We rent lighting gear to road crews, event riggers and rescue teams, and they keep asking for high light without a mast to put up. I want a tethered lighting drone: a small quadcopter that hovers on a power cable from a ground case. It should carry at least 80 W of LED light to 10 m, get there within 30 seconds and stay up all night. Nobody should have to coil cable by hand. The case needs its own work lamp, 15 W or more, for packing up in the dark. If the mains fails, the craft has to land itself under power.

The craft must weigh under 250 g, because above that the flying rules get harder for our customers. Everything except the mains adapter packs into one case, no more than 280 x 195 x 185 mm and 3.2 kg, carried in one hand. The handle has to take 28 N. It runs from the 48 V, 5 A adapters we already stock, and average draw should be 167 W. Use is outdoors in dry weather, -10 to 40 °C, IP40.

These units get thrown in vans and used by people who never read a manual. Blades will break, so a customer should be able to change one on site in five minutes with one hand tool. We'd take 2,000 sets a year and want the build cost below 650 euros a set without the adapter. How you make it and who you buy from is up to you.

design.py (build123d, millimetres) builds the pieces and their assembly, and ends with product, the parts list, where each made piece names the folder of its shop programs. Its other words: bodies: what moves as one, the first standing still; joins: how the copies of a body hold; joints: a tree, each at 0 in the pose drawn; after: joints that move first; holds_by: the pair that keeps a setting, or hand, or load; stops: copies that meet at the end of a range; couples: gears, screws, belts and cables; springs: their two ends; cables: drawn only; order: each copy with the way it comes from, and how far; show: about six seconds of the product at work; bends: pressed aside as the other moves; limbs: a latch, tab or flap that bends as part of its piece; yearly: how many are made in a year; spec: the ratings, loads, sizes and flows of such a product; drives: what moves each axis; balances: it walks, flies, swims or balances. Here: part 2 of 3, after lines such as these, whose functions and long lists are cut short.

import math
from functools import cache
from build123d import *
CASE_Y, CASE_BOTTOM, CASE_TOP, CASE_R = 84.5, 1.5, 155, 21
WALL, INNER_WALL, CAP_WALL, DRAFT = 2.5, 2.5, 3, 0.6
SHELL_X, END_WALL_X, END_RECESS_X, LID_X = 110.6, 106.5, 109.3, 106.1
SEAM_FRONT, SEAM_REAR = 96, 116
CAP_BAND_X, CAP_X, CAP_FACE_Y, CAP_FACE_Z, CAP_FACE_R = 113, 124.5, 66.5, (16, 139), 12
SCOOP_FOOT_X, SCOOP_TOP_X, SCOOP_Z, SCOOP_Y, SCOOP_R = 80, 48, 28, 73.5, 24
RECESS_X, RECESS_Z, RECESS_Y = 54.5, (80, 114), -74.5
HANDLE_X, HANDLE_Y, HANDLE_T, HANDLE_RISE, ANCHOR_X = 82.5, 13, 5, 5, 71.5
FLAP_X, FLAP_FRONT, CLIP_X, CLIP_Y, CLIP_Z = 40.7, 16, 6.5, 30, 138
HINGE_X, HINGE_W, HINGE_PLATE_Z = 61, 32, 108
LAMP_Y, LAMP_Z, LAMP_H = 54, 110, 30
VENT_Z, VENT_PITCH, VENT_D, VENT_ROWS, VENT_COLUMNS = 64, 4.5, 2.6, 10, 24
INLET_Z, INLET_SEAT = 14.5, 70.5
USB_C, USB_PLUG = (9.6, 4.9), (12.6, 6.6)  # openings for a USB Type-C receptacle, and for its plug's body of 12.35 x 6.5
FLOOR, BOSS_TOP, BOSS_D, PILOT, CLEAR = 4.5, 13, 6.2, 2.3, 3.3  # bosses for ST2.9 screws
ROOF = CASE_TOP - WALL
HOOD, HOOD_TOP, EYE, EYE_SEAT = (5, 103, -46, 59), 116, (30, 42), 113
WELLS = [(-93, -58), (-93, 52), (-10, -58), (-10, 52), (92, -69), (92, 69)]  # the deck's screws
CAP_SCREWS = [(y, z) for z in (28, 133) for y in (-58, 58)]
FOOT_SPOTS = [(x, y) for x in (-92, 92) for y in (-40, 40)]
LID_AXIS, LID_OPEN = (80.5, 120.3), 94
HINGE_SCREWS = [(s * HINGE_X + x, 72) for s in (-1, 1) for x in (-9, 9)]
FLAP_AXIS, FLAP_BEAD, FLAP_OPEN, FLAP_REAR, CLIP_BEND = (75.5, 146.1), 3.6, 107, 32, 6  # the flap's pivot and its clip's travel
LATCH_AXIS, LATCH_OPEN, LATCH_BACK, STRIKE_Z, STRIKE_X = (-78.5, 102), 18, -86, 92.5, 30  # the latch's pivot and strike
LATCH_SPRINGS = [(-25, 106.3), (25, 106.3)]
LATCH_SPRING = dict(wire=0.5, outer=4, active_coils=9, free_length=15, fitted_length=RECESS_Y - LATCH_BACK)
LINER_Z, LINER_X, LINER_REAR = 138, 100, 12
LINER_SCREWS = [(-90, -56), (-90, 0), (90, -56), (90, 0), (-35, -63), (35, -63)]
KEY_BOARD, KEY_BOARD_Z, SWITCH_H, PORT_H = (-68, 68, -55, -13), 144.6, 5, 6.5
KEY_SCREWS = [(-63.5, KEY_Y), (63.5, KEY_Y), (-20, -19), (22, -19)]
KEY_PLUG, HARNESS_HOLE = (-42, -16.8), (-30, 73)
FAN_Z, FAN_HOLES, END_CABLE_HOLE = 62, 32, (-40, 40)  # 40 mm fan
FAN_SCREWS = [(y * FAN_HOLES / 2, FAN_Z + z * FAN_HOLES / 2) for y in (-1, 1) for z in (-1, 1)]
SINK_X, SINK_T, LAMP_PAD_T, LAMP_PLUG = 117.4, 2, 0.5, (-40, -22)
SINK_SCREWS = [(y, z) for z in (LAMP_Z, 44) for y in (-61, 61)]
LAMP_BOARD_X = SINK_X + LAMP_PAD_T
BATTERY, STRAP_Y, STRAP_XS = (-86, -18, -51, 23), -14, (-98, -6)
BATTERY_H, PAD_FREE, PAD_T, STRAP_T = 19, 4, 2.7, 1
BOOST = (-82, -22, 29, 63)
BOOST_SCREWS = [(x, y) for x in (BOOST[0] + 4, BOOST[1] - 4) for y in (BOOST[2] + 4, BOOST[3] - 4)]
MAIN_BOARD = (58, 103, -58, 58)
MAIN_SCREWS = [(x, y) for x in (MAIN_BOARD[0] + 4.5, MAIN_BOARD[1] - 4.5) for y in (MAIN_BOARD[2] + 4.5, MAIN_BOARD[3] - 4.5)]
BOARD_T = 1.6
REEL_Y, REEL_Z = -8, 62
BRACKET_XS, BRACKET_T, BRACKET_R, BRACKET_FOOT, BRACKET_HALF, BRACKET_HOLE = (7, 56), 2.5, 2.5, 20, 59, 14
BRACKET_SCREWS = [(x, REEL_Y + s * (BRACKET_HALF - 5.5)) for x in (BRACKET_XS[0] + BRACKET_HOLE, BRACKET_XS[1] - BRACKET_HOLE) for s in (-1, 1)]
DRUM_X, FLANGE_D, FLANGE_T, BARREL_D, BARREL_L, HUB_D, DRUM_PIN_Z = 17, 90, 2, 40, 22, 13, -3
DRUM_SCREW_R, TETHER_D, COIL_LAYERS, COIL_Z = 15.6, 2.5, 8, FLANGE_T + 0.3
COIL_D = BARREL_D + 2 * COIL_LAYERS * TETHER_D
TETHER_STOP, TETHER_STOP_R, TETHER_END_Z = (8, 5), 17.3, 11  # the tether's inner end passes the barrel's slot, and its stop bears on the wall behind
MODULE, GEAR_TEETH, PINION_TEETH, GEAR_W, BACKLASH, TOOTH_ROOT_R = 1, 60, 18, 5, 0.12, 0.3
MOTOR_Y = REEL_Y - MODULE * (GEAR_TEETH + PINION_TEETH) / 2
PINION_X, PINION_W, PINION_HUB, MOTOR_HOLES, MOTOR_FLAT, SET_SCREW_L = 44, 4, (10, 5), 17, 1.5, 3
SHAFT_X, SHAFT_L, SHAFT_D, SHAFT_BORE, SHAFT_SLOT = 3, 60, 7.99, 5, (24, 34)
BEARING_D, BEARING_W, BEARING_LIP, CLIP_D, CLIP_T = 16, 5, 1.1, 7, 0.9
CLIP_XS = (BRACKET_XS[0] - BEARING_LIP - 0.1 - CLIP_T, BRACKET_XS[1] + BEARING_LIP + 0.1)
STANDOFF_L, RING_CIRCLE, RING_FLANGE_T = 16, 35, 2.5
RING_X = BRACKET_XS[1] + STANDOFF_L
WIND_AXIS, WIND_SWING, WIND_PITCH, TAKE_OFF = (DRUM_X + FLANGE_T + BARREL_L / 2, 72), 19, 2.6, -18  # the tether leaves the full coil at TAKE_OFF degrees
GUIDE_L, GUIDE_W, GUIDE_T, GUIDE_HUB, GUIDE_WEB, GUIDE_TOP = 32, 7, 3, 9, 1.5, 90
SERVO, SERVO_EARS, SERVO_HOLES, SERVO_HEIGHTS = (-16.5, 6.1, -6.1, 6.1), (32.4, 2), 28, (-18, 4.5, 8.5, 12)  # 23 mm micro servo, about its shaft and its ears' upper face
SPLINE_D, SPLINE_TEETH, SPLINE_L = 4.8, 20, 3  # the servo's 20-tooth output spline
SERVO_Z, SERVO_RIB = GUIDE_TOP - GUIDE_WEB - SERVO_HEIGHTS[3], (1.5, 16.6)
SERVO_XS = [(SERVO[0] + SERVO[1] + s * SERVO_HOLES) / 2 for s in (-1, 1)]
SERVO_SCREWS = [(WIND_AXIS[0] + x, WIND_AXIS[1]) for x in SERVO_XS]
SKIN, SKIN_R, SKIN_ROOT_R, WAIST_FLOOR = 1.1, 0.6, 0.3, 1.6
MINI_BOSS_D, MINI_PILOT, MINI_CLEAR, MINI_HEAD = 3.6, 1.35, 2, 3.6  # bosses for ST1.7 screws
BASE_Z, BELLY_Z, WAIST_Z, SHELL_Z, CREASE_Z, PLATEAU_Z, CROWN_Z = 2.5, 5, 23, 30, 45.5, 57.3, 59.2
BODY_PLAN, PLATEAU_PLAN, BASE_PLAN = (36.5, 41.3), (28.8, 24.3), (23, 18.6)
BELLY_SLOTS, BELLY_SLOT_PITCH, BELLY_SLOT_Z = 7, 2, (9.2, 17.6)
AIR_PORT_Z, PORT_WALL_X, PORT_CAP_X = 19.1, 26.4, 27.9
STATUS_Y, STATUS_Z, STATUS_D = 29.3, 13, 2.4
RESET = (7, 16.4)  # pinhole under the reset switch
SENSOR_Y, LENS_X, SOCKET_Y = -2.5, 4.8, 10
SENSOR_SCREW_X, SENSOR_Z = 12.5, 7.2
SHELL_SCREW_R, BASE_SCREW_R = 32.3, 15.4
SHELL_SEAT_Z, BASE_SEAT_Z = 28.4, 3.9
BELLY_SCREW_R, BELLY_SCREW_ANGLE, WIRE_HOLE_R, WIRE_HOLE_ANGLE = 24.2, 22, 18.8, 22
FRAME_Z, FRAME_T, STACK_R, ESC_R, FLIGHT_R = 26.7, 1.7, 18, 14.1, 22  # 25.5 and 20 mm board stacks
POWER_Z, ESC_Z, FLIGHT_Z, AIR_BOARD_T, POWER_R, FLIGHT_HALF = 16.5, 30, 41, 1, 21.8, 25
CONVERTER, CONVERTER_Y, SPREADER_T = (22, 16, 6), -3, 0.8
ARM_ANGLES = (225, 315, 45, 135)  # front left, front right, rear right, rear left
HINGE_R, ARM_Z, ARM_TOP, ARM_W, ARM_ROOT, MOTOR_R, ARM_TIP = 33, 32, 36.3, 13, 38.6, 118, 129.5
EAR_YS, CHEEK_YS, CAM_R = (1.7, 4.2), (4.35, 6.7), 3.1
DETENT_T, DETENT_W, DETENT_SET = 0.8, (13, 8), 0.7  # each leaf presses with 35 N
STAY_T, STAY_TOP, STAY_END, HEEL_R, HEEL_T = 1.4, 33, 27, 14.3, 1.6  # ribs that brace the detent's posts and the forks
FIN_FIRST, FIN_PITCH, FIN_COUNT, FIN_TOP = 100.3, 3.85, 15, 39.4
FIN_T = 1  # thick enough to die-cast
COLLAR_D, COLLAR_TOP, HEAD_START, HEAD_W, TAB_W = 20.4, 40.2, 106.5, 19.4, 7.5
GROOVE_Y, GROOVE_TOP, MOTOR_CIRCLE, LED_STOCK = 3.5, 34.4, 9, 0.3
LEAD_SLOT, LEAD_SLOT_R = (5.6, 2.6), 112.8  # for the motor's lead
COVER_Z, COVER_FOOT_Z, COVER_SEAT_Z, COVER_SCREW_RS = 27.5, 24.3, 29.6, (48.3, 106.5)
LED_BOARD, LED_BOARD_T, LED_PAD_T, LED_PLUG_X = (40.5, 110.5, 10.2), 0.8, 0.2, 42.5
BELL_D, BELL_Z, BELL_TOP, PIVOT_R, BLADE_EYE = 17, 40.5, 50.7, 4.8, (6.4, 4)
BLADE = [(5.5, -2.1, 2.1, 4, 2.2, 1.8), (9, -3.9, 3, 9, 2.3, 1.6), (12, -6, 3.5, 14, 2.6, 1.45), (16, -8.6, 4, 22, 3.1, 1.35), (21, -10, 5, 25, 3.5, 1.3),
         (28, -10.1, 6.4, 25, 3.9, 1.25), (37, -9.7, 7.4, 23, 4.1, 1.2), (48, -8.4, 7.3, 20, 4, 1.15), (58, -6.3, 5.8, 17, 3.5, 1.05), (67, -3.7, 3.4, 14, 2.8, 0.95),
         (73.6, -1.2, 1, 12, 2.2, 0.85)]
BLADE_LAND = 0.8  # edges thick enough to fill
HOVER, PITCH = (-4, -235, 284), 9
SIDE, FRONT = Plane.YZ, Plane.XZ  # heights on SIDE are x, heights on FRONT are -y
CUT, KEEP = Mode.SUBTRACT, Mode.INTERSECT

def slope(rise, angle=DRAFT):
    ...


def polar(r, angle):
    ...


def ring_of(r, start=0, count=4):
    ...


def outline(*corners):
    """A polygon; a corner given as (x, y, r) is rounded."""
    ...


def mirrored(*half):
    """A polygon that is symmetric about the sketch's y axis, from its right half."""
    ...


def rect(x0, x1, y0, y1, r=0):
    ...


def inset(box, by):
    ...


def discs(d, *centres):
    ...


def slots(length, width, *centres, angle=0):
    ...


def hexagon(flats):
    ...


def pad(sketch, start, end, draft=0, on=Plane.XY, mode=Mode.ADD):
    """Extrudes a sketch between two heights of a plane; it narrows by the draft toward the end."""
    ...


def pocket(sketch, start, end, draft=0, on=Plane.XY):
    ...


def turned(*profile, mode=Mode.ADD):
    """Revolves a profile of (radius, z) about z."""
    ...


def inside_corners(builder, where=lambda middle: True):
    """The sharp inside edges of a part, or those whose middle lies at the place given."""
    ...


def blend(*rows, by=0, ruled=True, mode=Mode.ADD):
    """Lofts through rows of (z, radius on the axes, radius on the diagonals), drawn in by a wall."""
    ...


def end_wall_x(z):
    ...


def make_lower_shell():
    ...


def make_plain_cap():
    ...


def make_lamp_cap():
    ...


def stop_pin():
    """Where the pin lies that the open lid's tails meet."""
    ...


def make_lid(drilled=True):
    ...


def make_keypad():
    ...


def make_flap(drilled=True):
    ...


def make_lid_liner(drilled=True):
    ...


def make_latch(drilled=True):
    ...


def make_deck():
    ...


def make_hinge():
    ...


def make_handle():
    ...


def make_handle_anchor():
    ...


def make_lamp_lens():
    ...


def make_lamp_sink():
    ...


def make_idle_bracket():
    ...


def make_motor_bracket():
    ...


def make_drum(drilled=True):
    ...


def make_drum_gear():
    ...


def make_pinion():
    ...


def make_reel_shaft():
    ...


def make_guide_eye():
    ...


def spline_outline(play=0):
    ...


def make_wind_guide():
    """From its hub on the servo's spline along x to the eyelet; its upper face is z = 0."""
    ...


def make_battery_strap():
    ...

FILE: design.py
# ---- Aircraft body
def shell_form(by=0):
    """The upper shell as a solid, drawn in by a wall."""
    (a, d), top = BODY_PLAN, PLATEAU_Z - 1.9 * by
    crease = (CREASE_Z - 0.4 * by, a - 0.2, d - 0.2)
    with BuildPart() as part:
        blend((SHELL_Z, a, d), crease, by=by)
        blend(crease, (49 - 0.7 * by, 33.3, 35.2), (53 - 1.1 * by, 30.6, 29.2), (top, PLATEAU_PLAN[0] + 0.7 * by, PLATEAU_PLAN[1] + 1.3 * by), by=by, ruled=False)
        if by:
            blend((top, 24, 20), (CROWN_Z - by, 20.4, 16.9), by=by)
        else:
            blend((top - 0.9, 25.6, 21.4), (top, 26, 21.8), mode=CUT)
            blend((top - 0.9, 24.4, 20.3), (CROWN_Z - 1, 23, 19.1), (CROWN_Z, 20.4, 16.9))
    return part.part


def arm_notch():
    return mirrored((ARM_W / 2 + 2, SHELL_Z - 1), (ARM_W / 2 + 0.6, SHELL_Z + 1.6, 3), (ARM_W / 2 + 0.3, ARM_TOP + 0.2))


def make_upper_shell():
    with BuildPart() as part:
        add(shell_form())
        fillet(inside_corners(part), SKIN_ROOT_R)
        with PolarLocations(0, 4, 45):  # shoulders over the arm roots
            pad(outline((39.4, -6.5), (42.3, -6.5, 1.2), (42.3, 6.5, 1.2), (39.4, 6.5)), ARM_TOP, 40.8, 2)
            pad(outline((39, -6.1), (42.1, -6.1, 1.2), (42.1, 6.1, 1.2), (39, 6.1)), 40.8, 41.6, 40)
        with BuildPart(mode=CUT) as room:
            add(shell_form(SKIN))
            fillet([edge for edge in room.edges() if edge.is_closed and edge.center().Z > SHELL_Z + 1], 1)
            with PolarLocations(0, 4):
                pocket(discs(MINI_BOSS_D + 0.4, (SHELL_SCREW_R, 0)), 52, SHELL_Z, 0.5)
                pocket(rect(SHELL_SCREW_R, 38, -0.65, 0.65), 50, SHELL_Z + 1, 0.5)
        fillet(inside_corners(part, lambda p: p.Z > SHELL_Z + 2 and min(abs(p.X), abs(p.Y)) < MINI_BOSS_D), SKIN_ROOT_R)
        with PolarLocations(0, 4, 45):
            pocket(arm_notch(), 36, 45, on=SIDE)
        pocket(discs(MINI_PILOT, *ring_of(SHELL_SCREW_R)), SHELL_Z, SHELL_Z + 5.5)
    return part.part


def waist_form(by=0):
    (a, d), lift = BODY_PLAN, by / SKIN
    with BuildPart() as part:
        blend((WAIST_Z + by, 30.5 - 0.45 * lift, 31 - 0.1 * lift), (28.6 + 0.5 * lift, a - 0.2 - by, d - 0.2 - by), (SHELL_Z, a - 0.1 - by, d - 0.1 - by))
    return part.part


def make_waist():
    belly_screws = ring_of(BELLY_SCREW_R, BELLY_SCREW_ANGLE)
    with BuildPart() as part:
        add(waist_form())
        with BuildPart(mode=CUT):
            add(waist_form(SKIN))
            pocket(discs(80), WAIST_Z, WAIST_Z + WAIST_FLOOR)
            pocket(discs(MINI_HEAD + 2.2, *ring_of(SHELL_SCREW_R)), WAIST_Z, SHELL_Z, 1)
            pocket(discs(MINI_CLEAR + 2.4, *belly_screws), WAIST_Z, FRAME_Z, 1)
        pocket(discs(42.6), WAIST_Z + WAIST_FLOOR, WAIST_Z, 3)
        with PolarLocations(0, 4, 45):  # the folded arm stops on this notch's floor edge
            pocket(mirrored((8.5, WAIST_Z - 1), (9.8, SHELL_Z + 1)), HINGE_R - ARM_Z + COVER_Z, 45, on=SIDE)
        pocket(discs(MINI_HEAD, *ring_of(SHELL_SCREW_R)), WAIST_Z, SHELL_SEAT_Z, 0.5)
        pocket(discs(MINI_CLEAR, *ring_of(SHELL_SCREW_R)), WAIST_Z, SHELL_Z)
        pocket(discs(MINI_CLEAR + 0.1, *belly_screws), FRAME_Z, WAIST_Z, 1)
    return part.part


def belly_form(by=0):
    chamfer_top = (7.2 + 0.4 * by, 27.8, 24.9)
    with BuildPart() as part:
        blend((BELLY_Z + by, 26 + 0.5 * by, 23.8 + 0.3 * by), chamfer_top, by=by)
        blend(chamfer_top, (11, 27.87, 24.97), (15, 27.95, 25.05), (19, 28.45 - 0.05 * by, 25.5), (WAIST_Z, 30.3 - 0.2 * by, 27 - 0.2 * by), by=by, ruled=False)
    return part.part


def belly_slots():
    low, high = BELLY_SLOT_Z
    return slots(high - low, 1, *((BELLY_SLOT_PITCH * (k - (BELLY_SLOTS - 1) / 2), (low + high) / 2) for k in range(BELLY_SLOTS)), angle=90)


def make_belly(machined=True):
    belly_screws, base_screws = ring_of(BELLY_SCREW_R, BELLY_SCREW_ANGLE), ring_of(BASE_SCREW_R, 45)
    with BuildPart() as part:
        add(belly_form())
        pad(discs(9, (0, STATUS_Z)), -26.3, -STATUS_Y, 8, FRONT)
        with BuildPart(mode=CUT) as room:
            add(belly_form(SKIN))
            fillet(room.faces().sort_by(Axis.Z)[0].edges(), SKIN_R)
            pocket(discs(MINI_BOSS_D + 0.4, *belly_screws), BELLY_Z, WAIST_Z, DRAFT)
            pocket(discs(MINI_BOSS_D, *base_screws), BELLY_Z, BELLY_Z + 4.4, 1)
            pocket(rect(PORT_WALL_X, 32, -7.4, 7.4), BELLY_Z + 4, WAIST_Z, DRAFT)  # seat of the USB port
        with PolarLocations(0, 4, 45):
            pocket(belly_slots(), 22.5, 27, on=SIDE)
        pocket(rect(-15.6, 15.6, SENSOR_Y - 4.6, SENSOR_Y + 4.6, 2), BELLY_Z, BELLY_Z + SKIN)
        pocket(rect(-5.6, 5.6, SENSOR_Y, SOCKET_Y + 5.6, 3), BELLY_Z, BELLY_Z + SKIN)
        pocket(discs(1.5, RESET), BELLY_Z, BELLY_Z + SKIN)
        pocket(discs(MINI_PILOT, *belly_screws), WAIST_Z, WAIST_Z - 6, DRAFT)
        pocket(discs(MINI_PILOT, *base_screws), BELLY_Z, BELLY_Z + 4.4)
        if machined:
            pocket(slots(*USB_PLUG, (0, AIR_PORT_Z)), PORT_WALL_X - 1, 32, on=SIDE)
            pocket(discs(STATUS_D, (0, STATUS_Z)), -26, -STATUS_Y, on=FRONT)
    return part.part


def base_form(by=0):
    a, d = BASE_PLAN
    with BuildPart() as part:
        blend((BASE_Z + by, a, d), (BELLY_Z, a + 0.4, d + 0.4), by=by)
    return part.part


def make_bottom_cover():
    base_screws, sensor_screws = ring_of(BASE_SCREW_R, 45), [(s * SENSOR_SCREW_X, SENSOR_Y) for s in (-1, 1)]
    with BuildPart() as part:
        add(base_form())
        with BuildPart(mode=CUT) as room:
            add(base_form(SKIN))
            fillet(room.faces().sort_by(Axis.Z)[0].edges(), SKIN_R)
            pocket(discs(MINI_HEAD + 2.2, *base_screws), BASE_Z, BELLY_Z)
        with PolarLocations(0, 4):  # feet
            pad(outline((19.2, -4.6), (20.9, -4.6), (22.75, -1.6), (22.75, 1.6), (20.9, 4.6), (19.2, 4.6)), BASE_Z, 0, 4)
            for s in (-1, 1):
                pocket(outline((s * 2.6, 0), (s * 4.8, BASE_Z), (s * 4.8, 0)), 18, 24, on=SIDE)
        pad(slots(21, 11, (0, SENSOR_Y)), BASE_Z, 0.6, 20)
        pad(discs(MINI_BOSS_D, *sensor_screws), BASE_Z + SKIN, SENSOR_Z, 1)
        pocket(discs(7, (-LENS_X, SENSOR_Y), (LENS_X, SENSOR_Y)), 0, BASE_Z + SKIN)
        pocket(discs(6.2, (0, SOCKET_Y)), BASE_Z, BASE_Z + SKIN)
        pocket(discs(1, RESET), BASE_Z, BASE_Z + SKIN)
        pocket(discs(MINI_HEAD, *base_screws), BASE_Z, BASE_SEAT_Z)
        pocket(discs(MINI_CLEAR, *base_screws), BASE_Z, BELLY_Z)
        pocket(discs(MINI_PILOT, *sensor_screws), SENSOR_Z, BASE_Z)
    return part.part


def make_usb_cap():
    """Along z, out of its port; it is 0.4 oversize, and a fingernail lifts it by its rim."""
    face = slots(USB_PLUG[0] + 0.4, USB_PLUG[1] + 0.4)
    with BuildPart() as part:
        pad(face, PORT_WALL_X + 0.1 - PORT_CAP_X, 0)
        pad(face, 0, 0.8, 20)
    return part.part


def fork():
    """One arm's seat on the frame: two cheeks, and the bridge that thrust presses the arm against."""
    inner, outer = CHEEK_YS
    nose, top = ARM_ROOT - 0.3, ARM_TOP + 3.2
    with BuildPart() as part:
        for s in (-1, 1):
            pad(rect(20, nose + 1, s * inner, s * outer), FRAME_Z, top, DRAFT)
        pad(outline((21.5, FRAME_Z), (nose, FRAME_Z, 5.25), (nose - 0.1, top), (HINGE_R - 1, top, 2), (21.5, FRAME_Z + FRAME_T)), -outer, outer, on=FRONT, mode=KEEP)
        pad(rect(HINGE_R + 3.3, nose - 0.2, -inner - 1, inner + 1), ARM_TOP, top)
    return part.part


def stays():
    """Two ribs tie a detent post to its fork's cheeks; the heel behind the post seats the spring."""
    top, reach, side = FRAME_Z + FRAME_T, STAY_END - STACK_R, sum(CHEEK_YS) / 2
    with BuildPart() as part:
        for s in (-1, 1):
            pad(slots(math.hypot(reach, side) + STAY_T, STAY_T, (STACK_R + reach / 2, s * side / 2), angle=s * math.degrees(math.atan2(side, reach))), top, STAY_TOP, DRAFT)
        pad(slots(STACK_R - HEEL_R, HEEL_T, ((STACK_R + HEEL_R) / 2, 0)), top, ARM_TOP - DETENT_SET, DRAFT)
    return part.part


def make_frame(drilled=True):
    top, edge = FRAME_Z + FRAME_T, HINGE_R - 5
    corners = [polar(math.hypot(edge, 7.5), a + s * math.degrees(math.atan2(7.5, edge))) for a in ARM_ANGLES for s in (-1, 1)]
    stack, esc, flight = ring_of(STACK_R, 45), ring_of(ESC_R), ring_of(FLIGHT_R)
    with BuildPart() as part:
        pad(outline(*corners), FRAME_Z, top)
        with PolarLocations(0, 4, 45):
            add(fork())
            add(stays())
        pad(discs(MINI_BOSS_D + 0.4, *stack), top, ARM_TOP - DETENT_SET, 1)
        pad(discs(MINI_BOSS_D + 0.3, *stack), FRAME_Z, POWER_Z + AIR_BOARD_T, 1)
        pad(discs(MINI_BOSS_D, *esc), top, ESC_Z)
        pad(discs(MINI_BOSS_D, *esc), FRAME_Z, FRAME_Z - 1.2)
        pad(discs(MINI_BOSS_D + 0.3, *flight), top, FLIGHT_Z, DRAFT)
        fillet(inside_corners(part, lambda p: min(abs(p.Z - FRAME_Z), abs(p.Z - top)) < 0.01 and math.hypot(p.X, p.Y) < FLIGHT_R + 2.5), 0.5)
        pocket(discs(21), FRAME_Z, top)
        pocket(discs(5, *ring_of(WIRE_HOLE_R, WIRE_HOLE_ANGLE)), FRAME_Z, top)
        pocket(discs(MINI_CLEAR, *ring_of(BELLY_SCREW_R, BELLY_SCREW_ANGLE)), FRAME_Z, top)
        pocket(discs(MINI_PILOT, *stack), ARM_TOP, ARM_TOP - 6)
        pocket(discs(MINI_PILOT, *stack), POWER_Z, POWER_Z + 6.5)
        pocket(discs(MINI_PILOT, *esc), ESC_Z, FRAME_Z - 1.2)
        pocket(discs(MINI_PILOT, *flight), FLIGHT_Z, FLIGHT_Z - 5.5)
        if drilled:
            with PolarLocations(0, 4, 45):
                pocket(discs(2, (HINGE_R, ARM_Z)), -CHEEK_YS[1], CHEEK_YS[1], on=FRONT)
    return part.part


def detent_outline():
    """Four leaves in one cross, made flat and screwed down below the arms' tops; each presses on the cam of an arm's ears."""
    tip, neck, (root, half) = HINGE_R + 2, HINGE_R - 5.5, (w / 2 for w in DETENT_W)
    side = [(root, root, 3), (STACK_R + 1, root, 6), (neck, half, 3), (tip, half, 1)]
    quarter = [*side[::-1], *((y, x, r) for x, y, r in side[1:])]
    return mirrored(*((x, -y, r) for x, y, r in quarter[::-1]), *quarter)


def make_detent_spring():
    with BuildPart() as part:
        pad(detent_outline(), 0, DETENT_T)
        pocket(discs(MINI_CLEAR, *ring_of(STACK_R)), 0, DETENT_T)
    return part.part


def spreader_outline():
    return mirrored((5, -20, 2), (20, -5, 2), (20, 5, 2), (14, 13, 2), (9, 13, 2), (9, 4.5, 1))


def make_heat_spreader():
    with BuildPart() as part:
        pad(spreader_outline(), 0, SPREADER_T)
    return part.part


# ---- Arms, along x from the aircraft's centre
def arm_outline(by=0):
    """The parts of an arm's outline, drawn in by a wall."""
    return [rect(ARM_ROOT + by, MOTOR_R, by - ARM_W / 2, ARM_W / 2 - by), rect(HEAD_START + by, MOTOR_R, by - HEAD_W / 2, HEAD_W / 2 - by, 1.8 - 0.6 * by),
            discs(COLLAR_D - 2 * by, (MOTOR_R, 0)), rect(MOTOR_R, ARM_TIP - by, by - TAB_W / 2, TAB_W / 2 - by, 1.8 - 0.6 * by)]


def fin():
    """One arched fin, bowed toward the body, its middle at x = 0."""
    bow, root = 14, slope(FIN_TOP - ARM_TOP + 1, 3)
    with BuildPart() as part:
        with BuildPart() as ring:
            turned((bow - FIN_T / 2 - root, ARM_TOP - 1), (bow + FIN_T / 2 + root, ARM_TOP - 1), (bow + FIN_T / 2, FIN_TOP), (bow - FIN_T / 2, FIN_TOP))
        with BuildSketch() as arch:
            with BuildLine():
                edge = ARM_W / 2 - 0.35
                ThreePointArc((-edge, ARM_TOP + 0.6), (0, FIN_TOP - 0.05), (edge, ARM_TOP + 0.6))
                Polyline((edge, ARM_TOP + 0.6), (edge + 0.1, ARM_TOP), (-edge - 0.1, ARM_TOP), (-edge, ARM_TOP + 0.6))
            make_face()
        pad(arch.sketch, -bow - 2, 0, on=SIDE, mode=KEEP)
    return Pos(bow, 0, 0) * part.part


def arm_channels():
    """The wire ways and the room for the motor's screws, cored from below."""
    start = ARM_Z - LED_STOCK
    with BuildPart() as part:
        for s in (-1, 1):
            pad(rect(43, MOTOR_R - 3, s * (GROOVE_Y - 1.3), s * (GROOVE_Y + 1.3)), start, GROOVE_TOP, 6)
        pad(outline((ARM_ROOT - 1, -1.7), (42, -GROOVE_Y - 1.3), (45.6, -GROOVE_Y - 1.3), (45.6, GROOVE_Y + 1.3), (42, GROOVE_Y + 1.3), (ARM_ROOT - 1, 1.7)), start, GROOVE_TOP, 6)
        pad(discs(14, (MOTOR_R, 0)), start, GROOVE_TOP, 6)
    return part.part


def make_arm(machined=True):
    cam, fins = ARM_TOP - ARM_Z, [FIN_FIRST - FIN_PITCH * k for k in range(FIN_COUNT)]
    with BuildPart() as part:
        for k, sketch in enumerate(arm_outline()):
            pad(sketch, ARM_Z, COLLAR_TOP if k == 2 else ARM_TOP, 2)
            if not machined:
                pad(sketch, ARM_Z, ARM_Z - LED_STOCK)
        pocket(discs(BELL_D + 0.6, (MOTOR_R, 0)), COLLAR_TOP, ARM_TOP, 5)
        for s in (-1, 1):
            with BuildPart():
                ear = rect(HINGE_R - cam - 1, ARM_ROOT + 1, s * EAR_YS[0], s * EAR_YS[1])
                pad(ear, ARM_Z, ARM_TOP, 2)
                pad(ear, ARM_Z, ARM_Z - cam, 2)
                with BuildSketch() as profile:  # two flats at 90 degrees make the detent's cam
                    add(outline((HINGE_R - cam, ARM_Z), (ARM_ROOT + 2, ARM_Z), (ARM_ROOT + 2, ARM_TOP), (HINGE_R - cam, ARM_TOP, CAM_R)))
                    with BuildLine():
                        ThreePointArc((HINGE_R - cam, ARM_Z), (HINGE_R, ARM_Z - cam + 0.2), (HINGE_R + cam, ARM_Z))
                        Line((HINGE_R + cam, ARM_Z), (HINGE_R - cam, ARM_Z))
                    make_face()
                pad(profile.sketch, -ARM_W, ARM_W, on=FRONT, mode=KEEP)
        for x in fins[1:-1]:
            pocket(rect(x + 1.05, x + FIN_PITCH - 0.8, -2.4, 2.4, 0.7), ARM_TOP, ARM_TOP - 0.8, 10)
        with Locations(*((x, 0) for x in fins)):
            add(fin())
        add(arm_channels(), mode=CUT)
        pocket(slots(*LEAD_SLOT, (LEAD_SLOT_R, GROOVE_Y)), ARM_TOP, GROOVE_TOP, 6)
        if machined:
            pocket(discs(2.03, (HINGE_R, ARM_Z)), -ARM_W, ARM_W, on=FRONT)
            pocket(discs(1.6, *((r, 0) for r in COVER_SCREW_RS)), ARM_Z, ARM_TOP)
            pocket(discs(2.2, *motor_holes()), GROOVE_TOP, ARM_TOP)
    return part.part


def motor_holes():
    return [(MOTOR_R + x, y) for x, y in ring_of(MOTOR_CIRCLE / 2)]


def cover_form(by=0):
    with BuildPart() as part:
        for sketch in arm_outline(by):
            pad(sketch, ARM_Z, COVER_FOOT_Z - 0.3, 1.5)
        pad(outline((30, ARM_Z), (30, COVER_Z + by), (MOTOR_R - 4 + 0.2 * by, COVER_Z + by, 8), (MOTOR_R + 4.5 + 0.2 * by, COVER_FOOT_Z + by, 6), (ARM_TIP - 0.1 - by, COVER_FOOT_Z + by, 2.4 - by), (ARM_TIP + 0.1 - by, ARM_Z)),
            -12, 12, on=FRONT, mode=KEEP)
    return part.part


def make_light_cover():
    screws = [(r, 0) for r in COVER_SCREW_RS]
    with BuildPart() as part:
        add(cover_form())
        outside = inside_corners(part)
        add(cover_form(SKIN), mode=CUT)
        pad(discs(5.6, *screws), COVER_Z + SKIN, ARM_Z - LED_PAD_T - LED_BOARD_T, 3)
        fillet([edge for edge in inside_corners(part) if edge not in outside], SKIN_R)
        pocket(discs(3.5, *screws), COVER_Z, COVER_SEAT_Z, 1)
        pocket(discs(1.8, *screws), COVER_SEAT_Z, ARM_Z)
    return part.part

def blade_line(row, share, side=0):
    """A point of a blade section, from its trailing edge (share 0) to its leading edge (1); side 1 is the upper face, -1 the lower."""
    r, trail, lead, pitch, height, thick = row
    y, belly = trail + (lead - trail) * share, 4 * share * (1 - share)
    return Vector(r - PIVOT_R, -y, height + slope(y, pitch) + 0.035 * (lead - trail) * belly + side * (BLADE_LAND + (thick - BLADE_LAND) * belly) / 2)


def make_cw_blade():
    """From its pivot along x; it turns clockwise seen from above."""
    sections = []
    for row in BLADE:
        upper, lower = ([blade_line(row, k / 4, side) for k in range(5)] for side in (1, -1))
        sections.append(Face(Wire([Edge.make_spline(upper), Edge.make_line(upper[-1], lower[-1]), Edge.make_spline(lower[::-1]), Edge.make_line(lower[0], upper[0])])))
    with BuildPart() as part:
        loft(sections)
        pad(discs(BLADE_EYE[0]), 0, BLADE_EYE[1])
        pocket(discs(3), 0, BLADE_EYE[1])
        pocket(discs(4.2), BLADE_EYE[1] - 1, BLADE_EYE[1])
    return part.part


def make_ccw_blade():
    return mirror(make_cw_blade(), FRONT)


# ---- Bare circuit boards, as (outline, holes, hole diameter, thickness)
def board_shapes():
    x0, x1, width = LED_BOARD
    cut = FLIGHT_HALF - 7
    with BuildSketch() as power:
        Circle(POWER_R)
        add(rect(0, 25.7, -5.6, 5.6))
        fillet(power.vertices().filter_by_position(Axis.X, POWER_R - 2, POWER_R), 1)
    return {
        "led": (rect(x0, x1, -width / 2, width / 2), [(r, 0) for r in COVER_SCREW_RS], 1.9, LED_BOARD_T),
        "power": (power.sketch, ring_of(STACK_R, 45), 2.2, AIR_BOARD_T),
        "flight": (mirrored((cut, -FLIGHT_HALF), (FLIGHT_HALF, -cut), (FLIGHT_HALF, cut), (cut, FLIGHT_HALF)), ring_of(FLIGHT_R), 2.2, AIR_BOARD_T),
        "key": (rect(*KEY_BOARD), KEY_SCREWS, 2.7, BOARD_T),
        "lamp": (rect(-LAMP_Y - 3, LAMP_Y + 3, -LAMP_H / 2 - 12, LAMP_H / 2 + 2), [], 0, BOARD_T),
        "main": (rect(*MAIN_BOARD), MAIN_SCREWS, 3.2, BOARD_T)}


def bare_board(name):
    sketch, holes, d, thickness = board_shapes()[name]
    with BuildPart() as part:
        pad(sketch, 0, thickness)
        if holes:
            pocket(discs(d, *holes), 0, thickness)
    return part.part


def make_led_board():
    return bare_board("led")


def make_power_board():
    return bare_board("power")


def make_flight_board():
    return bare_board("flight")


def make_key_board():
    return bare_board("key")


def make_lamp_board():
    return bare_board("lamp")


def make_main_board():
    return bare_board("main")


# ---- Standard parts
def sleeve(outer, inner, z0, z1):
    with BuildPart() as part:
        pad(discs(outer), z0, z1)
        pocket(discs(inner), z0, z1)
    return part.part


def pan_screw(d, length, head, height, tip, point):
    with BuildPart() as part:
        turned((0, -length), (tip / 2, -length), (d / 2, point - length), (d / 2, 0), (head / 2, 0), (head / 2, 0.55 * height), (0.32 * head, height), (0, height))
        for angle in (0, 90):
            pocket(slots(0.55 * head, 0.13 * head, angle=angle), height, 0.45 * height)
    return part.part


@cache
def make_tapping_screw(d, length):
    return pan_screw(d, length, round(1.9 * d, 1), 0.83 * d, 0.2 * d, 0.8 * d)


@cache
def make_machine_screw(d, length):  # ISO 7045
    return pan_screw(d, length, min(2 * d, 5.6), 0.8 * d, 0.76 * d, 0.12 * d)


@cache
def make_dowel(d, length):  # ISO 2338
    with BuildPart() as part:
        turned((0, 0), (0.4 * d, 0), (d / 2, 0.1 * d), (d / 2, length - 0.1 * d), (0.4 * d, length), (0, length))
    return part.part


@cache
def make_knurled_pin(d, length):  # the knurled end stands on z = 0 and goes in last; the knurl is drawn as a plain band
    r, knurl = d / 2 - 0.01, d / 2 + 0.04
    with BuildPart() as part:
        turned((0, 0), (r, 0), (knurl, 0.1), (knurl, 2), (r, 2.3), (r, length - 0.3), (r - 0.2, length), (0, length))
    return part.part


@cache
def make_spring_pin(d, length):  # ISO 8750; its coils are drawn as one wall
    with BuildPart() as part:
        turned((0.26 * d, 0), (0.44 * d, 0), (d / 2 + 0.02, 0.7), (d / 2 + 0.02, length - 0.7), (0.44 * d, length), (0.26 * d, length))
    return part.part


def make_set_screw():  # ISO 4026 M3x3; it lies below the face of the pinion's hub
    with BuildPart() as part:
        turned((0, -SET_SCREW_L), (1.15, -SET_SCREW_L), (1.5, 0.36 - SET_SCREW_L), (1.5, 0), (0, 0))
        pocket(hexagon(1.5), 0, -1.17)
    return part.part


def make_nut(d, flats, height):
    with BuildPart() as part:
        pad(hexagon(flats), 0, height)
        pocket(discs(d), 0, height)
    return part.part


def make_e_clip():  # DIN 6799 7
    with BuildPart() as part:
        add(sleeve(14, CLIP_D, 0, CLIP_T))
        pocket(mirrored((2.9, 0), (2.9, 2), (3.2, 8)), 0, CLIP_T, on=Plane.XY.rotated((0, 0, -90)))
    return part.part


def make_foot():
    with BuildPart() as part:
        turned((0, 0), (6, 0), (5.05, -2), (0, -2))
    return part.part


def make_latch_spring():  # a compression spring, drawn as the tube that it fills
    return sleeve(LATCH_SPRING["outer"], LATCH_SPRING["outer"] - 2 * LATCH_SPRING["wire"], 0, LATCH_SPRING["fitted_length"])


def make_bearing_outer():  # F688ZZ; balls and shields are drawn with the rings
    with BuildPart() as part:
        turned((5.4, 0), (9, 0), (9, BEARING_LIP), (BEARING_D / 2, BEARING_LIP), (BEARING_D / 2, BEARING_W), (5.4, BEARING_W))
    return part.part


def make_bearing_inner():
    return sleeve(10.7, 8, 0, BEARING_W)


def make_standoff():
    with BuildPart() as part:
        pad(hexagon(5.5), 0, STANDOFF_L)
        for start, end in ((0, 6), (STANDOFF_L, STANDOFF_L - 6)):
            pocket(discs(3), start, end)
    return part.part


# ---- Bought units of the case
def make_gearmotor():
    with BuildPart() as part:
        turned((2.03, -2.5), (3.5, -2.5), (3.5, 0), (12.5, 0), (12.5, 17), (12.2, 17), (12.2, 40), (4, 40), (4, 42), (12, 42), (12, 43.6), (7, 43.6), (7, 47), (0, 47), (0, 8), (2.03, 8))
        pocket(discs(3, (0, -MOTOR_HOLES / 2), (0, MOTOR_HOLES / 2)), 0, 5)
        pocket(discs(6.2), 1, 3.2)
    return part.part


def make_gearmotor_shaft():
    with BuildPart() as part:
        pad(discs(4), PINION_X - BRACKET_XS[1], 7.5)
        pad(discs(6), 1.1, 3.1)
        pocket(rect(MOTOR_FLAT, 3, -3, 3), PINION_X - BRACKET_XS[1], -3)
    return part.part


def make_servo():
    (span, ear), (bottom, top, tower, _), r, mid = SERVO_EARS, SERVO_HEIGHTS, SPLINE_D / 2 + 0.05, sum(SERVO_XS) / 2
    with BuildPart() as part:
        pad(rect(*SERVO, 1), bottom, top)
        pad(rect(mid - span / 2, mid + span / 2, *SERVO[2:], 1), -ear, 0)
        pad(discs(11.6), top, tower)
        pad(slots(12, 5.5, (-3, 0)), top, tower)
        pocket(discs(2.4, *((x, 0) for x in SERVO_XS)), -ear, 0)
        turned((0, 0), (r, 0), (r, top), (4.1, top), (4.1, top + 2.2), (r, top + 2.2), (r, tower), (0, tower), mode=CUT)
    return part.part


def make_servo_shaft():
    _, top, tower, tip = SERVO_HEIGHTS
    with BuildPart() as part:
        pad(spline_outline(), tower, tip)
        pad(discs(SPLINE_D), 0.5, tower)
        pad(discs(8), top + 0.1, top + 2.1)
        pocket(discs(2), tip, tip - 4.5)
    return part.part


def make_slip_ring():
    with BuildPart() as part:
        turned((3.95, 0), (22.2, 0), (22.2, RING_FLANGE_T), (11, RING_FLANGE_T), (11, 22), (0, 22), (0, 19.1), (7.1, 19.1), (7.1, 2.9), (3.95, 2.9))
        pocket(discs(3.4, *ring_of(RING_CIRCLE / 2, 0, 3)), 0, RING_FLANGE_T)
    return part.part


def make_slip_ring_rotor():
    with BuildPart() as part:
        turned((2, -8), (3.9, -8), (3.9, 3), (7, 3), (7, 19), (0, 19), (0, 0), (2, 0))
    return part.part


def make_coupling():  # drawn free; it is stretched over the shaft and the slip ring's rotor
    return sleeve(11.2, 6.4, 0, 9)


def make_tether_stop():  # crimped on the tether's jacket and aramid core; drawn as a plain ring
    return sleeve(TETHER_STOP[0], TETHER_D, 0, TETHER_STOP[1])


def make_wound_tether():  # all 12 m, in layers; drawn as one ring with its outer turns and its inner end
    turns = int((BARREL_L - 0.6) / TETHER_D)
    pitch = (BARREL_L - 0.6) / turns
    with BuildPart() as part:
        with BuildSketch(FRONT):
            add(outline((BARREL_D / 2, 0, TETHER_D / 2), ((COIL_D - TETHER_D) / 2, 0), ((COIL_D - TETHER_D) / 2, turns * pitch), (BARREL_D / 2, turns * pitch, TETHER_D / 2)))
            add(discs(TETHER_D, *(((COIL_D - TETHER_D) / 2, pitch * (k + 0.5)) for k in range(turns))))
        revolve(axis=Axis.Z)
        pad(discs(TETHER_D, (0, TETHER_END_Z - COIL_Z)), -BARREL_D / 2 - TETHER_D, TETHER_STOP[1] - TETHER_STOP_R, on=SIDE)
    return part.part


def make_battery():
    x0, x1, y0, y1 = BATTERY
    with BuildPart() as part:
        pad(slots(y1 - y0, BATTERY_H, (0, BATTERY_H / 2)), (x0 - x1) / 2, (x1 - x0) / 2, on=SIDE)
        pocket(discs(8, *((k * (y1 - y0) / 4, z) for k in (-1, 0, 1) for z in (-2.5, BATTERY_H + 2.5))), (x0 - x1) / 2 + 2, (x1 - x0) / 2 - 2, on=SIDE)
    return part.part


def make_battery_pad():  # drawn free; the strap squeezes it by a third
    with BuildPart() as part:
        pad(rect(-28, 28, -8, 8), 0, PAD_FREE)
    return part.part


def make_boost_module():
    x0, x1, y0, y1 = BOOST
    with BuildPart() as part:
        pad(rect(*BOOST), 0, BOARD_T)
        pocket(discs(CLEAR, *BOOST_SCREWS), 0, BOARD_T)
        pad(rect(x0 + 9, x0 + 29, y0 + 2, y1 - 2), BOARD_T, 15)
        for k in range(6):
            pocket(rect(x0 + 9, x0 + 29, y0 + 3.5 + 4.75 * k, y0 + 6.7 + 4.75 * k), 15, 5)
        pad(rect(x0 + 32, x0 + 48, y0 + 2, y0 + 18, 2), BOARD_T, 11)
        pad(discs(8, (x0 + 35, y1 - 7), (x0 + 45, y1 - 7)), BOARD_T, 14)
        pad(rect(x1 - 8, x1 - 1, y0 + 9, y1 - 9), BOARD_T, 10)
    return part.part


def make_fan():
    with BuildPart() as part:
        pad(rect(-20, 20, -20, 20, 3), 0, 10)
        pocket(discs(38), 0, 10)
        pocket(discs(3.2, *ring_of(FAN_HOLES / math.sqrt(2), 45)), 0, 10)
        pad(discs(18), 0, 9.5)
        with PolarLocations(0, 4, 45):
            pad(rect(8, 19.5, -1, 1), 0, 1.2)
        with PolarLocations(0, 7):
            pad(outline((-3.5, 2), (-2.7, 2), (3.5, 9), (2.7, 9)), 7.5, 18, on=SIDE)
    return part.part


def make_lamp_pad():
    with BuildPart() as part:
        pad(rect(-LAMP_Y, LAMP_Y, -LAMP_H / 2 - 10, LAMP_H / 2), 0, LAMP_PAD_T)
        pocket(rect(-LAMP_Y, LAMP_PLUG[0] + 6, -LAMP_H / 2 - 10, -LAMP_H / 2), 0, LAMP_PAD_T)
    return part.part


@cache
def make_led_pad():
    with BuildPart() as part:
        pad(rect(COVER_SCREW_RS[0] + 2, COVER_SCREW_RS[1] - 2, -5, 5), ARM_Z - LED_PAD_T, ARM_Z)
    return part.part


@cache
def make_lead_sleeve():
    section = (-1.85, 1.85, ARM_Z + 0.1, GROOVE_TOP)
    with BuildPart() as part:
        pad(rect(*section, 0.8), ARM_ROOT + 0.1, ARM_ROOT + 2.1, on=SIDE)
        pocket(rect(*inset(section, 0.2), 0.6), ARM_ROOT, ARM_ROOT + 3, on=SIDE)
    return part.part


@cache
def make_motor_sleeve():
    with BuildPart() as part:
        pad(slots(*LEAD_SLOT, (LEAD_SLOT_R, GROOVE_Y)), ARM_TOP, GROOVE_TOP, 6)
        pocket(slots(LEAD_SLOT[0] - 0.4, LEAD_SLOT[1] - 0.4, (LEAD_SLOT_R, GROOVE_Y)), ARM_TOP, GROOVE_TOP, 6)
    return part.part


def make_grommet():
    with BuildPart() as part:
        turned((1.25, 1.5), (6, 1.5, 0.8), (6, 0), (5, 0), (5, -INNER_WALL), (5.7, -INNER_WALL), (4.6, -INNER_WALL - 1.5), (1.25, -INNER_WALL - 1.5))
    return part.part


def make_light_pipe():
    with BuildPart() as part:
        turned((0, 0), (STATUS_D / 2 + 0.04, 0), (STATUS_D / 2 + 0.04, 2), (STATUS_D / 2 - 0.1, 2.4), (STATUS_D / 2 - 0.1, 9), (0, 9))
    return part.part


def make_vent_mesh():
    with BuildPart() as part:
        pad(rect(-56, 56, -21, 21), 0, 0.3)
    return part.part


def make_inlet():
    with BuildPart() as part:
        turned((0, -13), (3.25, -13), (3.25, -8), (4, -8), (4, 0), (6, 0), (6, 1.5), (5, 1.5), (5, 6), (3.6, 6), (3.6, 0.5), (0, 0.5))
        pad(discs(1, (-1.5, 0), (1.5, 0)), 0.5, 5)
    return part.part


# ---- Bought units of the aircraft; the motor stands on z = 0
def make_motor_stator():
    with BuildPart() as part:
        for angle in (0, 90):
            pad(slots(MOTOR_CIRCLE + 3.8, 3.8, angle=angle), 0, 2.6)
        pad(discs(6.2), 0, 11.4)
        with PolarLocations(0, 9):
            pad(outline((2.8, -0.6), (6, -0.6), (5.9, -1.7), (6.45, -1.7), (6.7, 0), (6.45, 1.7), (5.9, 1.7), (6, 0.6), (2.8, 0.6)), 6.2, 10.2)
        pocket(discs(2, *ring_of(MOTOR_CIRCLE / 2)), 0, 2.6)
        turned((0, 0), (2.5, 0), (2.5, 3.8), (1.8, 3.8), (1.8, 9.1), (2.5, 9.1), (2.5, 11.4), (0, 11.4), mode=CUT)
    return part.part


def make_motor_winding():
    with BuildPart() as part:
        with PolarLocations(0, 9):
            pad(rect(-1.15, 1.15, 5.2, 11.2, 0.9), 3.4, 5.8, on=SIDE)
            pocket(rect(-0.6, 0.6, 6.2, 10.2), 3.4, 5.8, on=SIDE)
        add(sleeve(9, 6.2, 4.6, 5.4))
    return part.part


def make_motor_bearing():
    return sleeve(5, 2.04, 0, 2.3)


def make_motor_bell():
    low, top, r = BELL_Z - ARM_TOP, BELL_TOP - ARM_TOP, BELL_D / 2
    with BuildPart() as part:
        turned((0, 0.7), (1.6, 0.7), (1.6, 1.45), (1, 1.45), (1, 11.45), (1.6, 11.45), (1.6, top - 2.4), (r - 0.6, top - 2.4), (r - 0.6, low), (r, low), (r, top, 0.6), (r - 1.3, top),
               (r - 1.6, top - 0.5), (3.6, top - 0.5), (3.4, top), (0, top))
        pad(discs(4.6, (-PIVOT_R, 0), (PIVOT_R, 0)), top - 0.5, top)
        pocket(discs(2, (-PIVOT_R, 0), (PIVOT_R, 0)), top, top - 2.4)
        pocket(discs(2), top, top - 0.3)
        with PolarLocations(0, 12):  # magnets
            pad(rect(6.95, r - 0.4, -1.5, 1.5), 5.8, 10.6)
    return part.part


def make_blade_screw():
    shoulder = BLADE_EYE[1] - 0.85
    with BuildPart() as part:
        turned((0, -2.2), (1, -2.2), (1, 0), (1.4, 0), (1.4, shoulder), (1.95, shoulder), (1.95, shoulder + 0.9), (0, shoulder + 0.9))
        pocket(hexagon(1.5), shoulder + 0.9, shoulder - 0.3)
    return part.part


def make_motor_controller():
    with BuildPart() as part:
        pad(rect(-13.5, 13.5, -13.5, 13.5, 3), 0, 1.2)
        pocket(discs(2.2, *ring_of(ESC_R, 45)), 0, 1.2)
        with PolarLocations(0, 4):
            for y in (-3.6, 0, 3.6):
                pad(rect(7, 10.2, y - 1.6, y + 1.6), 1.2, 2.2)
                pad(rect(7, 10.2, y - 1.6, y + 1.6), 0, -1)
        pad(rect(-3.5, 3.5, -3.5, 3.5), 1.2, 2.4)
    return part.part


def make_receiver():
    with BuildPart() as part:
        pad(rect(-12.5, 12.5, -12.5, 12.5, 2), 0, -4)
        pad(rect(-15, 15, -15, 15, 2), -4, -5)
        pad(rect(-8, 8, -6, 6), -5, -7.4)
        pad(rect(-4, 4, 10, 14), -5, -7.9)
    return part.part


def make_sensor_module():
    with BuildPart() as part:
        pad(rect(-15, 15, -4, 4, 1.5), SENSOR_Z, SENSOR_Z + 0.8)
        pad(rect(-9, 9, -4, 4, 1), BASE_Z + SKIN + 0.3, SENSOR_Z)
        pad(discs(6.6, (-LENS_X, 0), (LENS_X, 0)), 0.7, SENSOR_Z)
        pocket(discs(5, (-LENS_X, 0), (LENS_X, 0)), 0.7, 1.2, 40)
        pocket(discs(MINI_CLEAR, (-SENSOR_SCREW_X, 0), (SENSOR_SCREW_X, 0)), SENSOR_Z, SENSOR_Z + 0.8)
    return part.part


def make_converter():
    length, width, height = CONVERTER
    with BuildPart() as part:
        pad(rect(-length / 2, length / 2, -width / 2, width / 2, 1), 0, -height)
    return part.part


def make_tether_socket():
    with BuildPart() as part:
        turned((2, -0.8), (4.1, -0.8), (4.1, 0), (3, 0), (3, 4.5), (2.3, 4.5), (2.3, 6.5), (0, 6.5), (0, 3.6), (2, 3.6))
    return part.part


def make_tether_plug():
    with BuildPart() as part:
        turned((TETHER_D / 2, -4.3), (4.1, -4.3, 2.6), (4.1, -0.8), (2, -0.8), (2, 2.8), (0, 2.8), (0, -2), (TETHER_D / 2, -2))
    return part.part


# ---- Places
def at(point, z=(0, 0, 1), x=None):
    return Plane(point, x_dir=x, z_dir=z).location


def along_x(x, y=REEL_Y, z=REEL_Z, way=1):
    return at((x, y, z), (way, 0, 0), (0, 1, 0))


def middle(box):
    return (box[0] + box[1]) / 2, (box[2] + box[3]) / 2


def point(place, *xyz):
    return list((place * Pos(*xyz)).position)


def aim(place, *xyz):
    return list((place * Pos(*xyz)).position - place.position)


UP, DOWN, RIGHT, LEFT, REAR, AHEAD = (0, 0, 1), (0, 0, -1), (1, 0, 0), (-1, 0, 0), (0, 1, 0), (0, -1, 0)
WIND, GUIDE = Pos(*WIND_AXIS, SERVO_Z), at((*WIND_AXIS, GUIDE_TOP), UP, AHEAD)
AIR = Pos(*HOVER) * Rot(-PITCH, 0, 0)
ARMS = [AIR * Rot(0, 0, a) for a in ARM_ANGLES]
MOTORS = [arm * Pos(MOTOR_R, 0, ARM_TOP) * Rot(0, 0, 90) for arm in ARMS]
PIVOTS = [motor * Rot(0, 0, a) * Pos(PIVOT_R, 0, BELL_TOP - ARM_TOP) for motor in MOTORS for a in (0, 180)]
HANDS = (-1, 1, -1, 1)  # -1 turns clockwise seen from above; diagonal rotors turn alike

if __name__ == "__main__":
    st29, st22, st17 = make_tapping_screw(2.9, 9.5), make_tapping_screw(2.2, 6.5), make_tapping_screw(1.7, 5)
    hinge, anchor, foot, spring, standoff, clip = make_hinge(), make_handle_anchor(), make_foot(), make_latch_spring(), make_standoff(), make_e_clip()
    outer, inner, arm, cover, led = make_bearing_outer(), make_bearing_inner(), make_arm(), make_light_cover(), make_led_board()
    stator, winding, bearing, bell, blade_screw = make_motor_stator(), make_motor_winding(), make_motor_bearing(), make_motor_bell(), make_blade_screw()
    cw, ccw = make_cw_blade(), make_ccw_blade()
    bearing_places = [along_x(BRACKET_XS[0] - BEARING_LIP), along_x(BRACKET_XS[1] + BEARING_LIP, way=-1)]
    assembly = Compound(children=[
        Pos(0, 0, 0) * make_lower_shell(),  # Lower shell-1
        Pos(0, 0, 0) * make_plain_cap(),  # Plain end cap-1
        Pos(0, 0, 0) * make_lamp_cap(),  # Lamp end cap-1
        *[at((s * end_wall_x(z - 2.7), y, z), (-s, 0, 0)) * st29 for y, z in CAP_SCREWS for s in (-1, 1)],  # Cap screw
        *[Pos(x, y, 2) * foot for x, y in FOOT_SPOTS],  # Foot
        along_x(0, 0, LAMP_Z) * make_lamp_lens(),  # Lamp lens-1
        along_x(LAMP_BOARD_X, 0, LAMP_Z) * make_lamp_board(),  # Lamp board-1
        along_x(SINK_X, 0, LAMP_Z) * make_lamp_pad(),  # Lamp thermal pad-1
        along_x(SINK_X - SINK_T, 0, LAMP_Z) * make_lamp_sink(),  # Lamp heat sink-1
        *[at((SINK_X - SINK_T, y, z), LEFT) * st22 for y, z in SINK_SCREWS],  # Heat sink screw
        along_x(CAP_X - CAP_WALL - 0.3, 0, VENT_Z) * make_vent_mesh(),  # Vent mesh-1
        along_x(END_RECESS_X, 0, FAN_Z) * make_fan(),  # Fan-1
        *[at((end_wall_x(z - 3.7), y, z), LEFT) * make_tapping_screw(3.9, 13) for y, z in FAN_SCREWS],  # Fan screw
        at((0, SCOOP_Y, INLET_Z), REAR) * make_inlet(),  # Power inlet-1
        at((0, INLET_SEAT, INLET_Z), AHEAD, RIGHT) * make_nut(8, 10, 2.5),  # Inlet nut-1
        Pos(*middle(BATTERY), FLOOR) * make_battery(),  # Battery-1
        Pos(middle(BATTERY)[0], STRAP_Y, FLOOR + BATTERY_H + PAD_T - PAD_FREE) * make_battery_pad(),  # Battery pad-1
        Pos(sum(STRAP_XS) / 2, STRAP_Y, BOSS_TOP) * make_battery_strap(),  # Battery strap-1
        *[Pos(x, STRAP_Y, BOSS_TOP + STRAP_T) * make_tapping_screw(2.9, 8) for x in STRAP_XS],  # Strap screw
        Pos(0, 0, BOSS_TOP) * make_boost_module(),  # Boost converter-1
        Pos(0, 0, BOSS_TOP) * make_main_board(),  # Main board-1
        *[Pos(x, y, BOSS_TOP + BOARD_T) * st29 for x, y in BOOST_SCREWS + MAIN_SCREWS],  # Board screw
        Pos(BRACKET_XS[0], REEL_Y, REEL_Z) * make_idle_bracket(),  # Idle bracket-1
        Pos(BRACKET_XS[1], REEL_Y, REEL_Z) * make_motor_bracket(),  # Motor bracket-1
        *[Pos(x, y, BOSS_TOP + BRACKET_T) * st29 for x, y in BRACKET_SCREWS],  # Bracket screw
        *[place * outer for place in bearing_places],  # Reel bearing outer ring
        *[place * inner for place in bearing_places],  # Reel bearing inner ring
        along_x(SHAFT_X) * make_reel_shaft(),  # Reel shaft-1
        *[along_x(x + 0.02) * clip for x in CLIP_XS],  # Shaft clip
        along_x(DRUM_X) * make_drum(),  # Drum-1
        at((DRUM_X + DRUM_PIN_Z, REEL_Y - 6, REEL_Z), REAR) * make_dowel(2, 12),  # Drum pin-1
        along_x(DRUM_X) * at((-TETHER_STOP_R, 0, TETHER_END_Z), RIGHT) * make_tether_stop(),  # Tether stop-1
        along_x(DRUM_X + FLANGE_T + BARREL_L) * make_drum_gear(),  # Drum gear-1
        *[along_x(DRUM_X + 2 * FLANGE_T + BARREL_L) * Pos(*p) * st29 for p in ring_of(DRUM_SCREW_R, 0, 3)],  # Drum screw
        along_x(DRUM_X + COIL_Z) * make_wound_tether(),  # Wound tether-1
        along_x(BRACKET_XS[1], MOTOR_Y) * make_gearmotor(),  # Reel gearmotor-1
        along_x(BRACKET_XS[1], MOTOR_Y) * Rot(0, 0, 180 / PINION_TEETH) * make_gearmotor_shaft(),  # Reel gearmotor shaft-1
        *[along_x(BRACKET_XS[1] - BRACKET_T, MOTOR_Y, REEL_Z + s * MOTOR_HOLES / 2, -1) * make_machine_screw(3, 6) for s in (-1, 1)],  # Gearmotor screw
        along_x(PINION_X, MOTOR_Y) * Rot(0, 0, 180 / PINION_TEETH) * make_pinion(),  # Pinion-1
        along_x(PINION_X, MOTOR_Y) * Rot(0, 0, 180 / PINION_TEETH) * at((MOTOR_FLAT + SET_SCREW_L, 0, PINION_W + PINION_HUB[1] / 2), RIGHT) * make_set_screw(),  # Pinion set screw-1
        *[along_x(BRACKET_XS[1]) * Pos(*p) * standoff for p in ring_of(RING_CIRCLE / 2, 0, 3)],  # Standoff
        *[along_x(BRACKET_XS[1] - BRACKET_T) * at((*p, 0), DOWN) * make_machine_screw(3, 6) for p in ring_of(RING_CIRCLE / 2, 0, 3)],  # Standoff screw
        along_x(RING_X) * make_slip_ring(),  # Slip ring-1
        along_x(RING_X) * make_slip_ring_rotor(),  # Slip ring rotor-1
        *[along_x(RING_X + RING_FLANGE_T) * Pos(*p) * make_machine_screw(3, 6) for p in ring_of(RING_CIRCLE / 2, 0, 3)],  # Slip ring screw
        along_x(SHAFT_X + SHAFT_L - 4) * make_coupling(),  # Coupling sleeve-1
        Pos(0, 0, 0) * make_deck(),  # Deck-1
        *[Pos(x, y, BOSS_TOP + INNER_WALL) * st29 for x, y in WELLS],  # Deck screw
        Pos(*EYE, EYE_SEAT) * make_guide_eye(),  # Guide eye-1
        Pos(*HARNESS_HOLE, SEAM_FRONT) * make_grommet(),  # Harness grommet-1
        Pos(*EYE, EYE_SEAT - INNER_WALL - 5) * make_nut(10, 16, 5),  # Guide eye nut-1
        WIND * make_servo(),  # Level wind servo-1
        WIND * make_servo_shaft(),  # Level wind servo shaft-1
        *[at((x, y, SERVO_Z - SERVO_EARS[1]), DOWN) * st22 for x, y in SERVO_SCREWS],  # Servo screw
        GUIDE * make_wind_guide(),  # Level wind guide-1
        GUIDE * make_machine_screw(2, 4),  # Guide screw-1
        *[Pos(s * HINGE_X, 0, 0) * hinge for s in (-1, 1)],  # Lid hinge
        *[at((x, y, SEAM_FRONT - INNER_WALL), DOWN) * make_machine_screw(3, 6) for x, y in HINGE_SCREWS],  # Hinge screw
        *[along_x(s * HINGE_X - 20, *stop_pin()) * make_spring_pin(2.5, 40) for s in (-1, 1)],  # Lid stop pin
        Pos(0, 0, 0) * make_lid(),  # Lid-1
        *[along_x(s * (HINGE_X - 19.6), *LID_AXIS, s) * make_knurled_pin(2.5, 40) for s in (-1, 1)],  # Lid pin
        Pos(0, 0, CASE_TOP) * make_handle(),  # Handle-1
        *[Rot(0, 0, a) * Pos(ANCHOR_X, 0, CASE_TOP) * anchor for a in (0, 180)],  # Handle anchor
        *[at((s * ANCHOR_X, 0, ROOF - 5), DOWN) * st29 for s in (1, -1)],  # Anchor screw
        Pos(0, 0, 0) * make_keypad(),  # Keypad-1
        Pos(0, 0, KEY_BOARD_Z - BOARD_T) * make_key_board(),  # Key board-1
        *[at((x, y, KEY_BOARD_Z - BOARD_T), DOWN) * st22 for x, y in KEY_SCREWS],  # Key board screw
        Pos(0, 0, 0) * make_lid_liner(),  # Lid inner cover-1
        *[at((x, y, LINER_Z), DOWN) * st29 for x, y in LINER_SCREWS],  # Inner cover screw
        Pos(0, 0, 0) * make_latch(),  # Latch-1
        *[along_x(s * (RECESS_X + 3.5), *LATCH_AXIS, -s) * make_knurled_pin(2, 10) for s in (-1, 1)],  # Latch pin
        *[at((x, LATCH_BACK, z), REAR) * spring for x, z in LATCH_SPRINGS],  # Latch spring
        Pos(0, 0, 0) * make_flap(),  # Tether flap-1
        *[along_x(s * (FLAP_X + 4), *FLAP_AXIS, -s) * make_knurled_pin(2, 10) for s in (-1, 1)],  # Flap pin
        AIR * make_frame(),  # Centre frame-1
        AIR * make_waist(),  # Waist shell-1
        AIR * make_upper_shell(),  # Upper shell-1
        *[AIR * at((*p, SHELL_SEAT_Z), DOWN) * st17 for p in ring_of(SHELL_SCREW_R)],  # Shell screw
        AIR * make_belly(),  # Belly housing-1
        *[AIR * Pos(*p, FRAME_Z + FRAME_T) * make_tapping_screw(1.7, 10) for p in ring_of(BELLY_SCREW_R, BELLY_SCREW_ANGLE)],  # Belly screw
        AIR * make_bottom_cover(),  # Bottom cover-1
        *[AIR * at((*p, BASE_SEAT_Z), DOWN) * st17 for p in ring_of(BASE_SCREW_R, 45)],  # Bottom cover screw
        AIR * at((PORT_CAP_X, 0, AIR_PORT_Z), RIGHT, REAR) * make_usb_cap(),  # USB cap-1
        AIR * at((0, STATUS_Y, STATUS_Z), AHEAD) * make_light_pipe(),  # Status light pipe-1
        AIR * Pos(0, SENSOR_Y, 0) * make_sensor_module(),  # Laser and flow sensor-1
        *[AIR * Pos(s * SENSOR_SCREW_X, SENSOR_Y, SENSOR_Z + 0.8) * st17 for s in (-1, 1)],  # Sensor screw

        AIR * Pos(0, SOCKET_Y, BASE_Z) * make_tether_socket(),  # Tether socket-1
        AIR * Pos(0, SOCKET_Y, BASE_Z + SKIN) * make_nut(6, 8, 2),  # Socket nut-1
        AIR * Pos(0, SOCKET_Y, BASE_Z) * make_tether_plug(),  # Tether plug-1
        AIR * Pos(0, 0, POWER_Z) * make_power_board(),  # Power board-1
        *[AIR * at((*p, POWER_Z), DOWN) * st17 for p in ring_of(STACK_R, 45)],  # Power board screw
        AIR * Pos(0, CONVERTER_Y, POWER_Z) * make_converter(),  # Step-down converter-1
        AIR * Pos(0, 0, POWER_Z - CONVERTER[2] - SPREADER_T) * make_heat_spreader(),  # Heat spreader-1
        AIR * Pos(0, 0, ESC_Z) * Rot(0, 0, 45) * make_motor_controller(),  # Motor controller-1
        *[AIR * Pos(*p, ESC_Z + 1.2) * st17 for p in ring_of(ESC_R)],  # Controller screw
        AIR * Pos(0, 0, ARM_TOP - DETENT_SET) * Rot(0, 0, 45) * make_detent_spring(),  # Detent spring-1
        *[AIR * Pos(*p, ARM_TOP - DETENT_SET + DETENT_T) * st17 for p in ring_of(STACK_R, 45)],  # Detent screw
        AIR * Pos(0, 0, FLIGHT_Z) * make_flight_board(),  # Flight board-1
        *[AIR * Pos(*p, FLIGHT_Z + AIR_BOARD_T) * st17 for p in ring_of(FLIGHT_R)],  # Flight board screw
        AIR * Pos(0, 0, CROWN_Z - SKIN) * Rot(0, 0, -45) * make_receiver(),  # RTK receiver and antenna-1
        *[place * arm for place in ARMS],  # Arm
        *[place * at((HINGE_R, -CHEEK_YS[1], ARM_Z), REAR) * make_knurled_pin(2, 14) for place in ARMS],  # Arm pin
        *[place * make_lead_sleeve() for place in ARMS],  # Lead sleeve
        *[place * make_motor_sleeve() for place in ARMS],  # Motor lead sleeve
        *[place * make_led_pad() for place in ARMS],  # LED thermal pad
        *[place * at((0, 0, ARM_Z - LED_PAD_T), DOWN, RIGHT) * led for place in ARMS],  # LED board
        *[place * cover for place in ARMS],  # Light cover
        *[place * at((r, 0, COVER_SEAT_Z), DOWN) * make_machine_screw(1.6, 5) for place in ARMS for r in COVER_SCREW_RS],  # Light cover screw
        *[place * stator for place in MOTORS],  # Motor stator
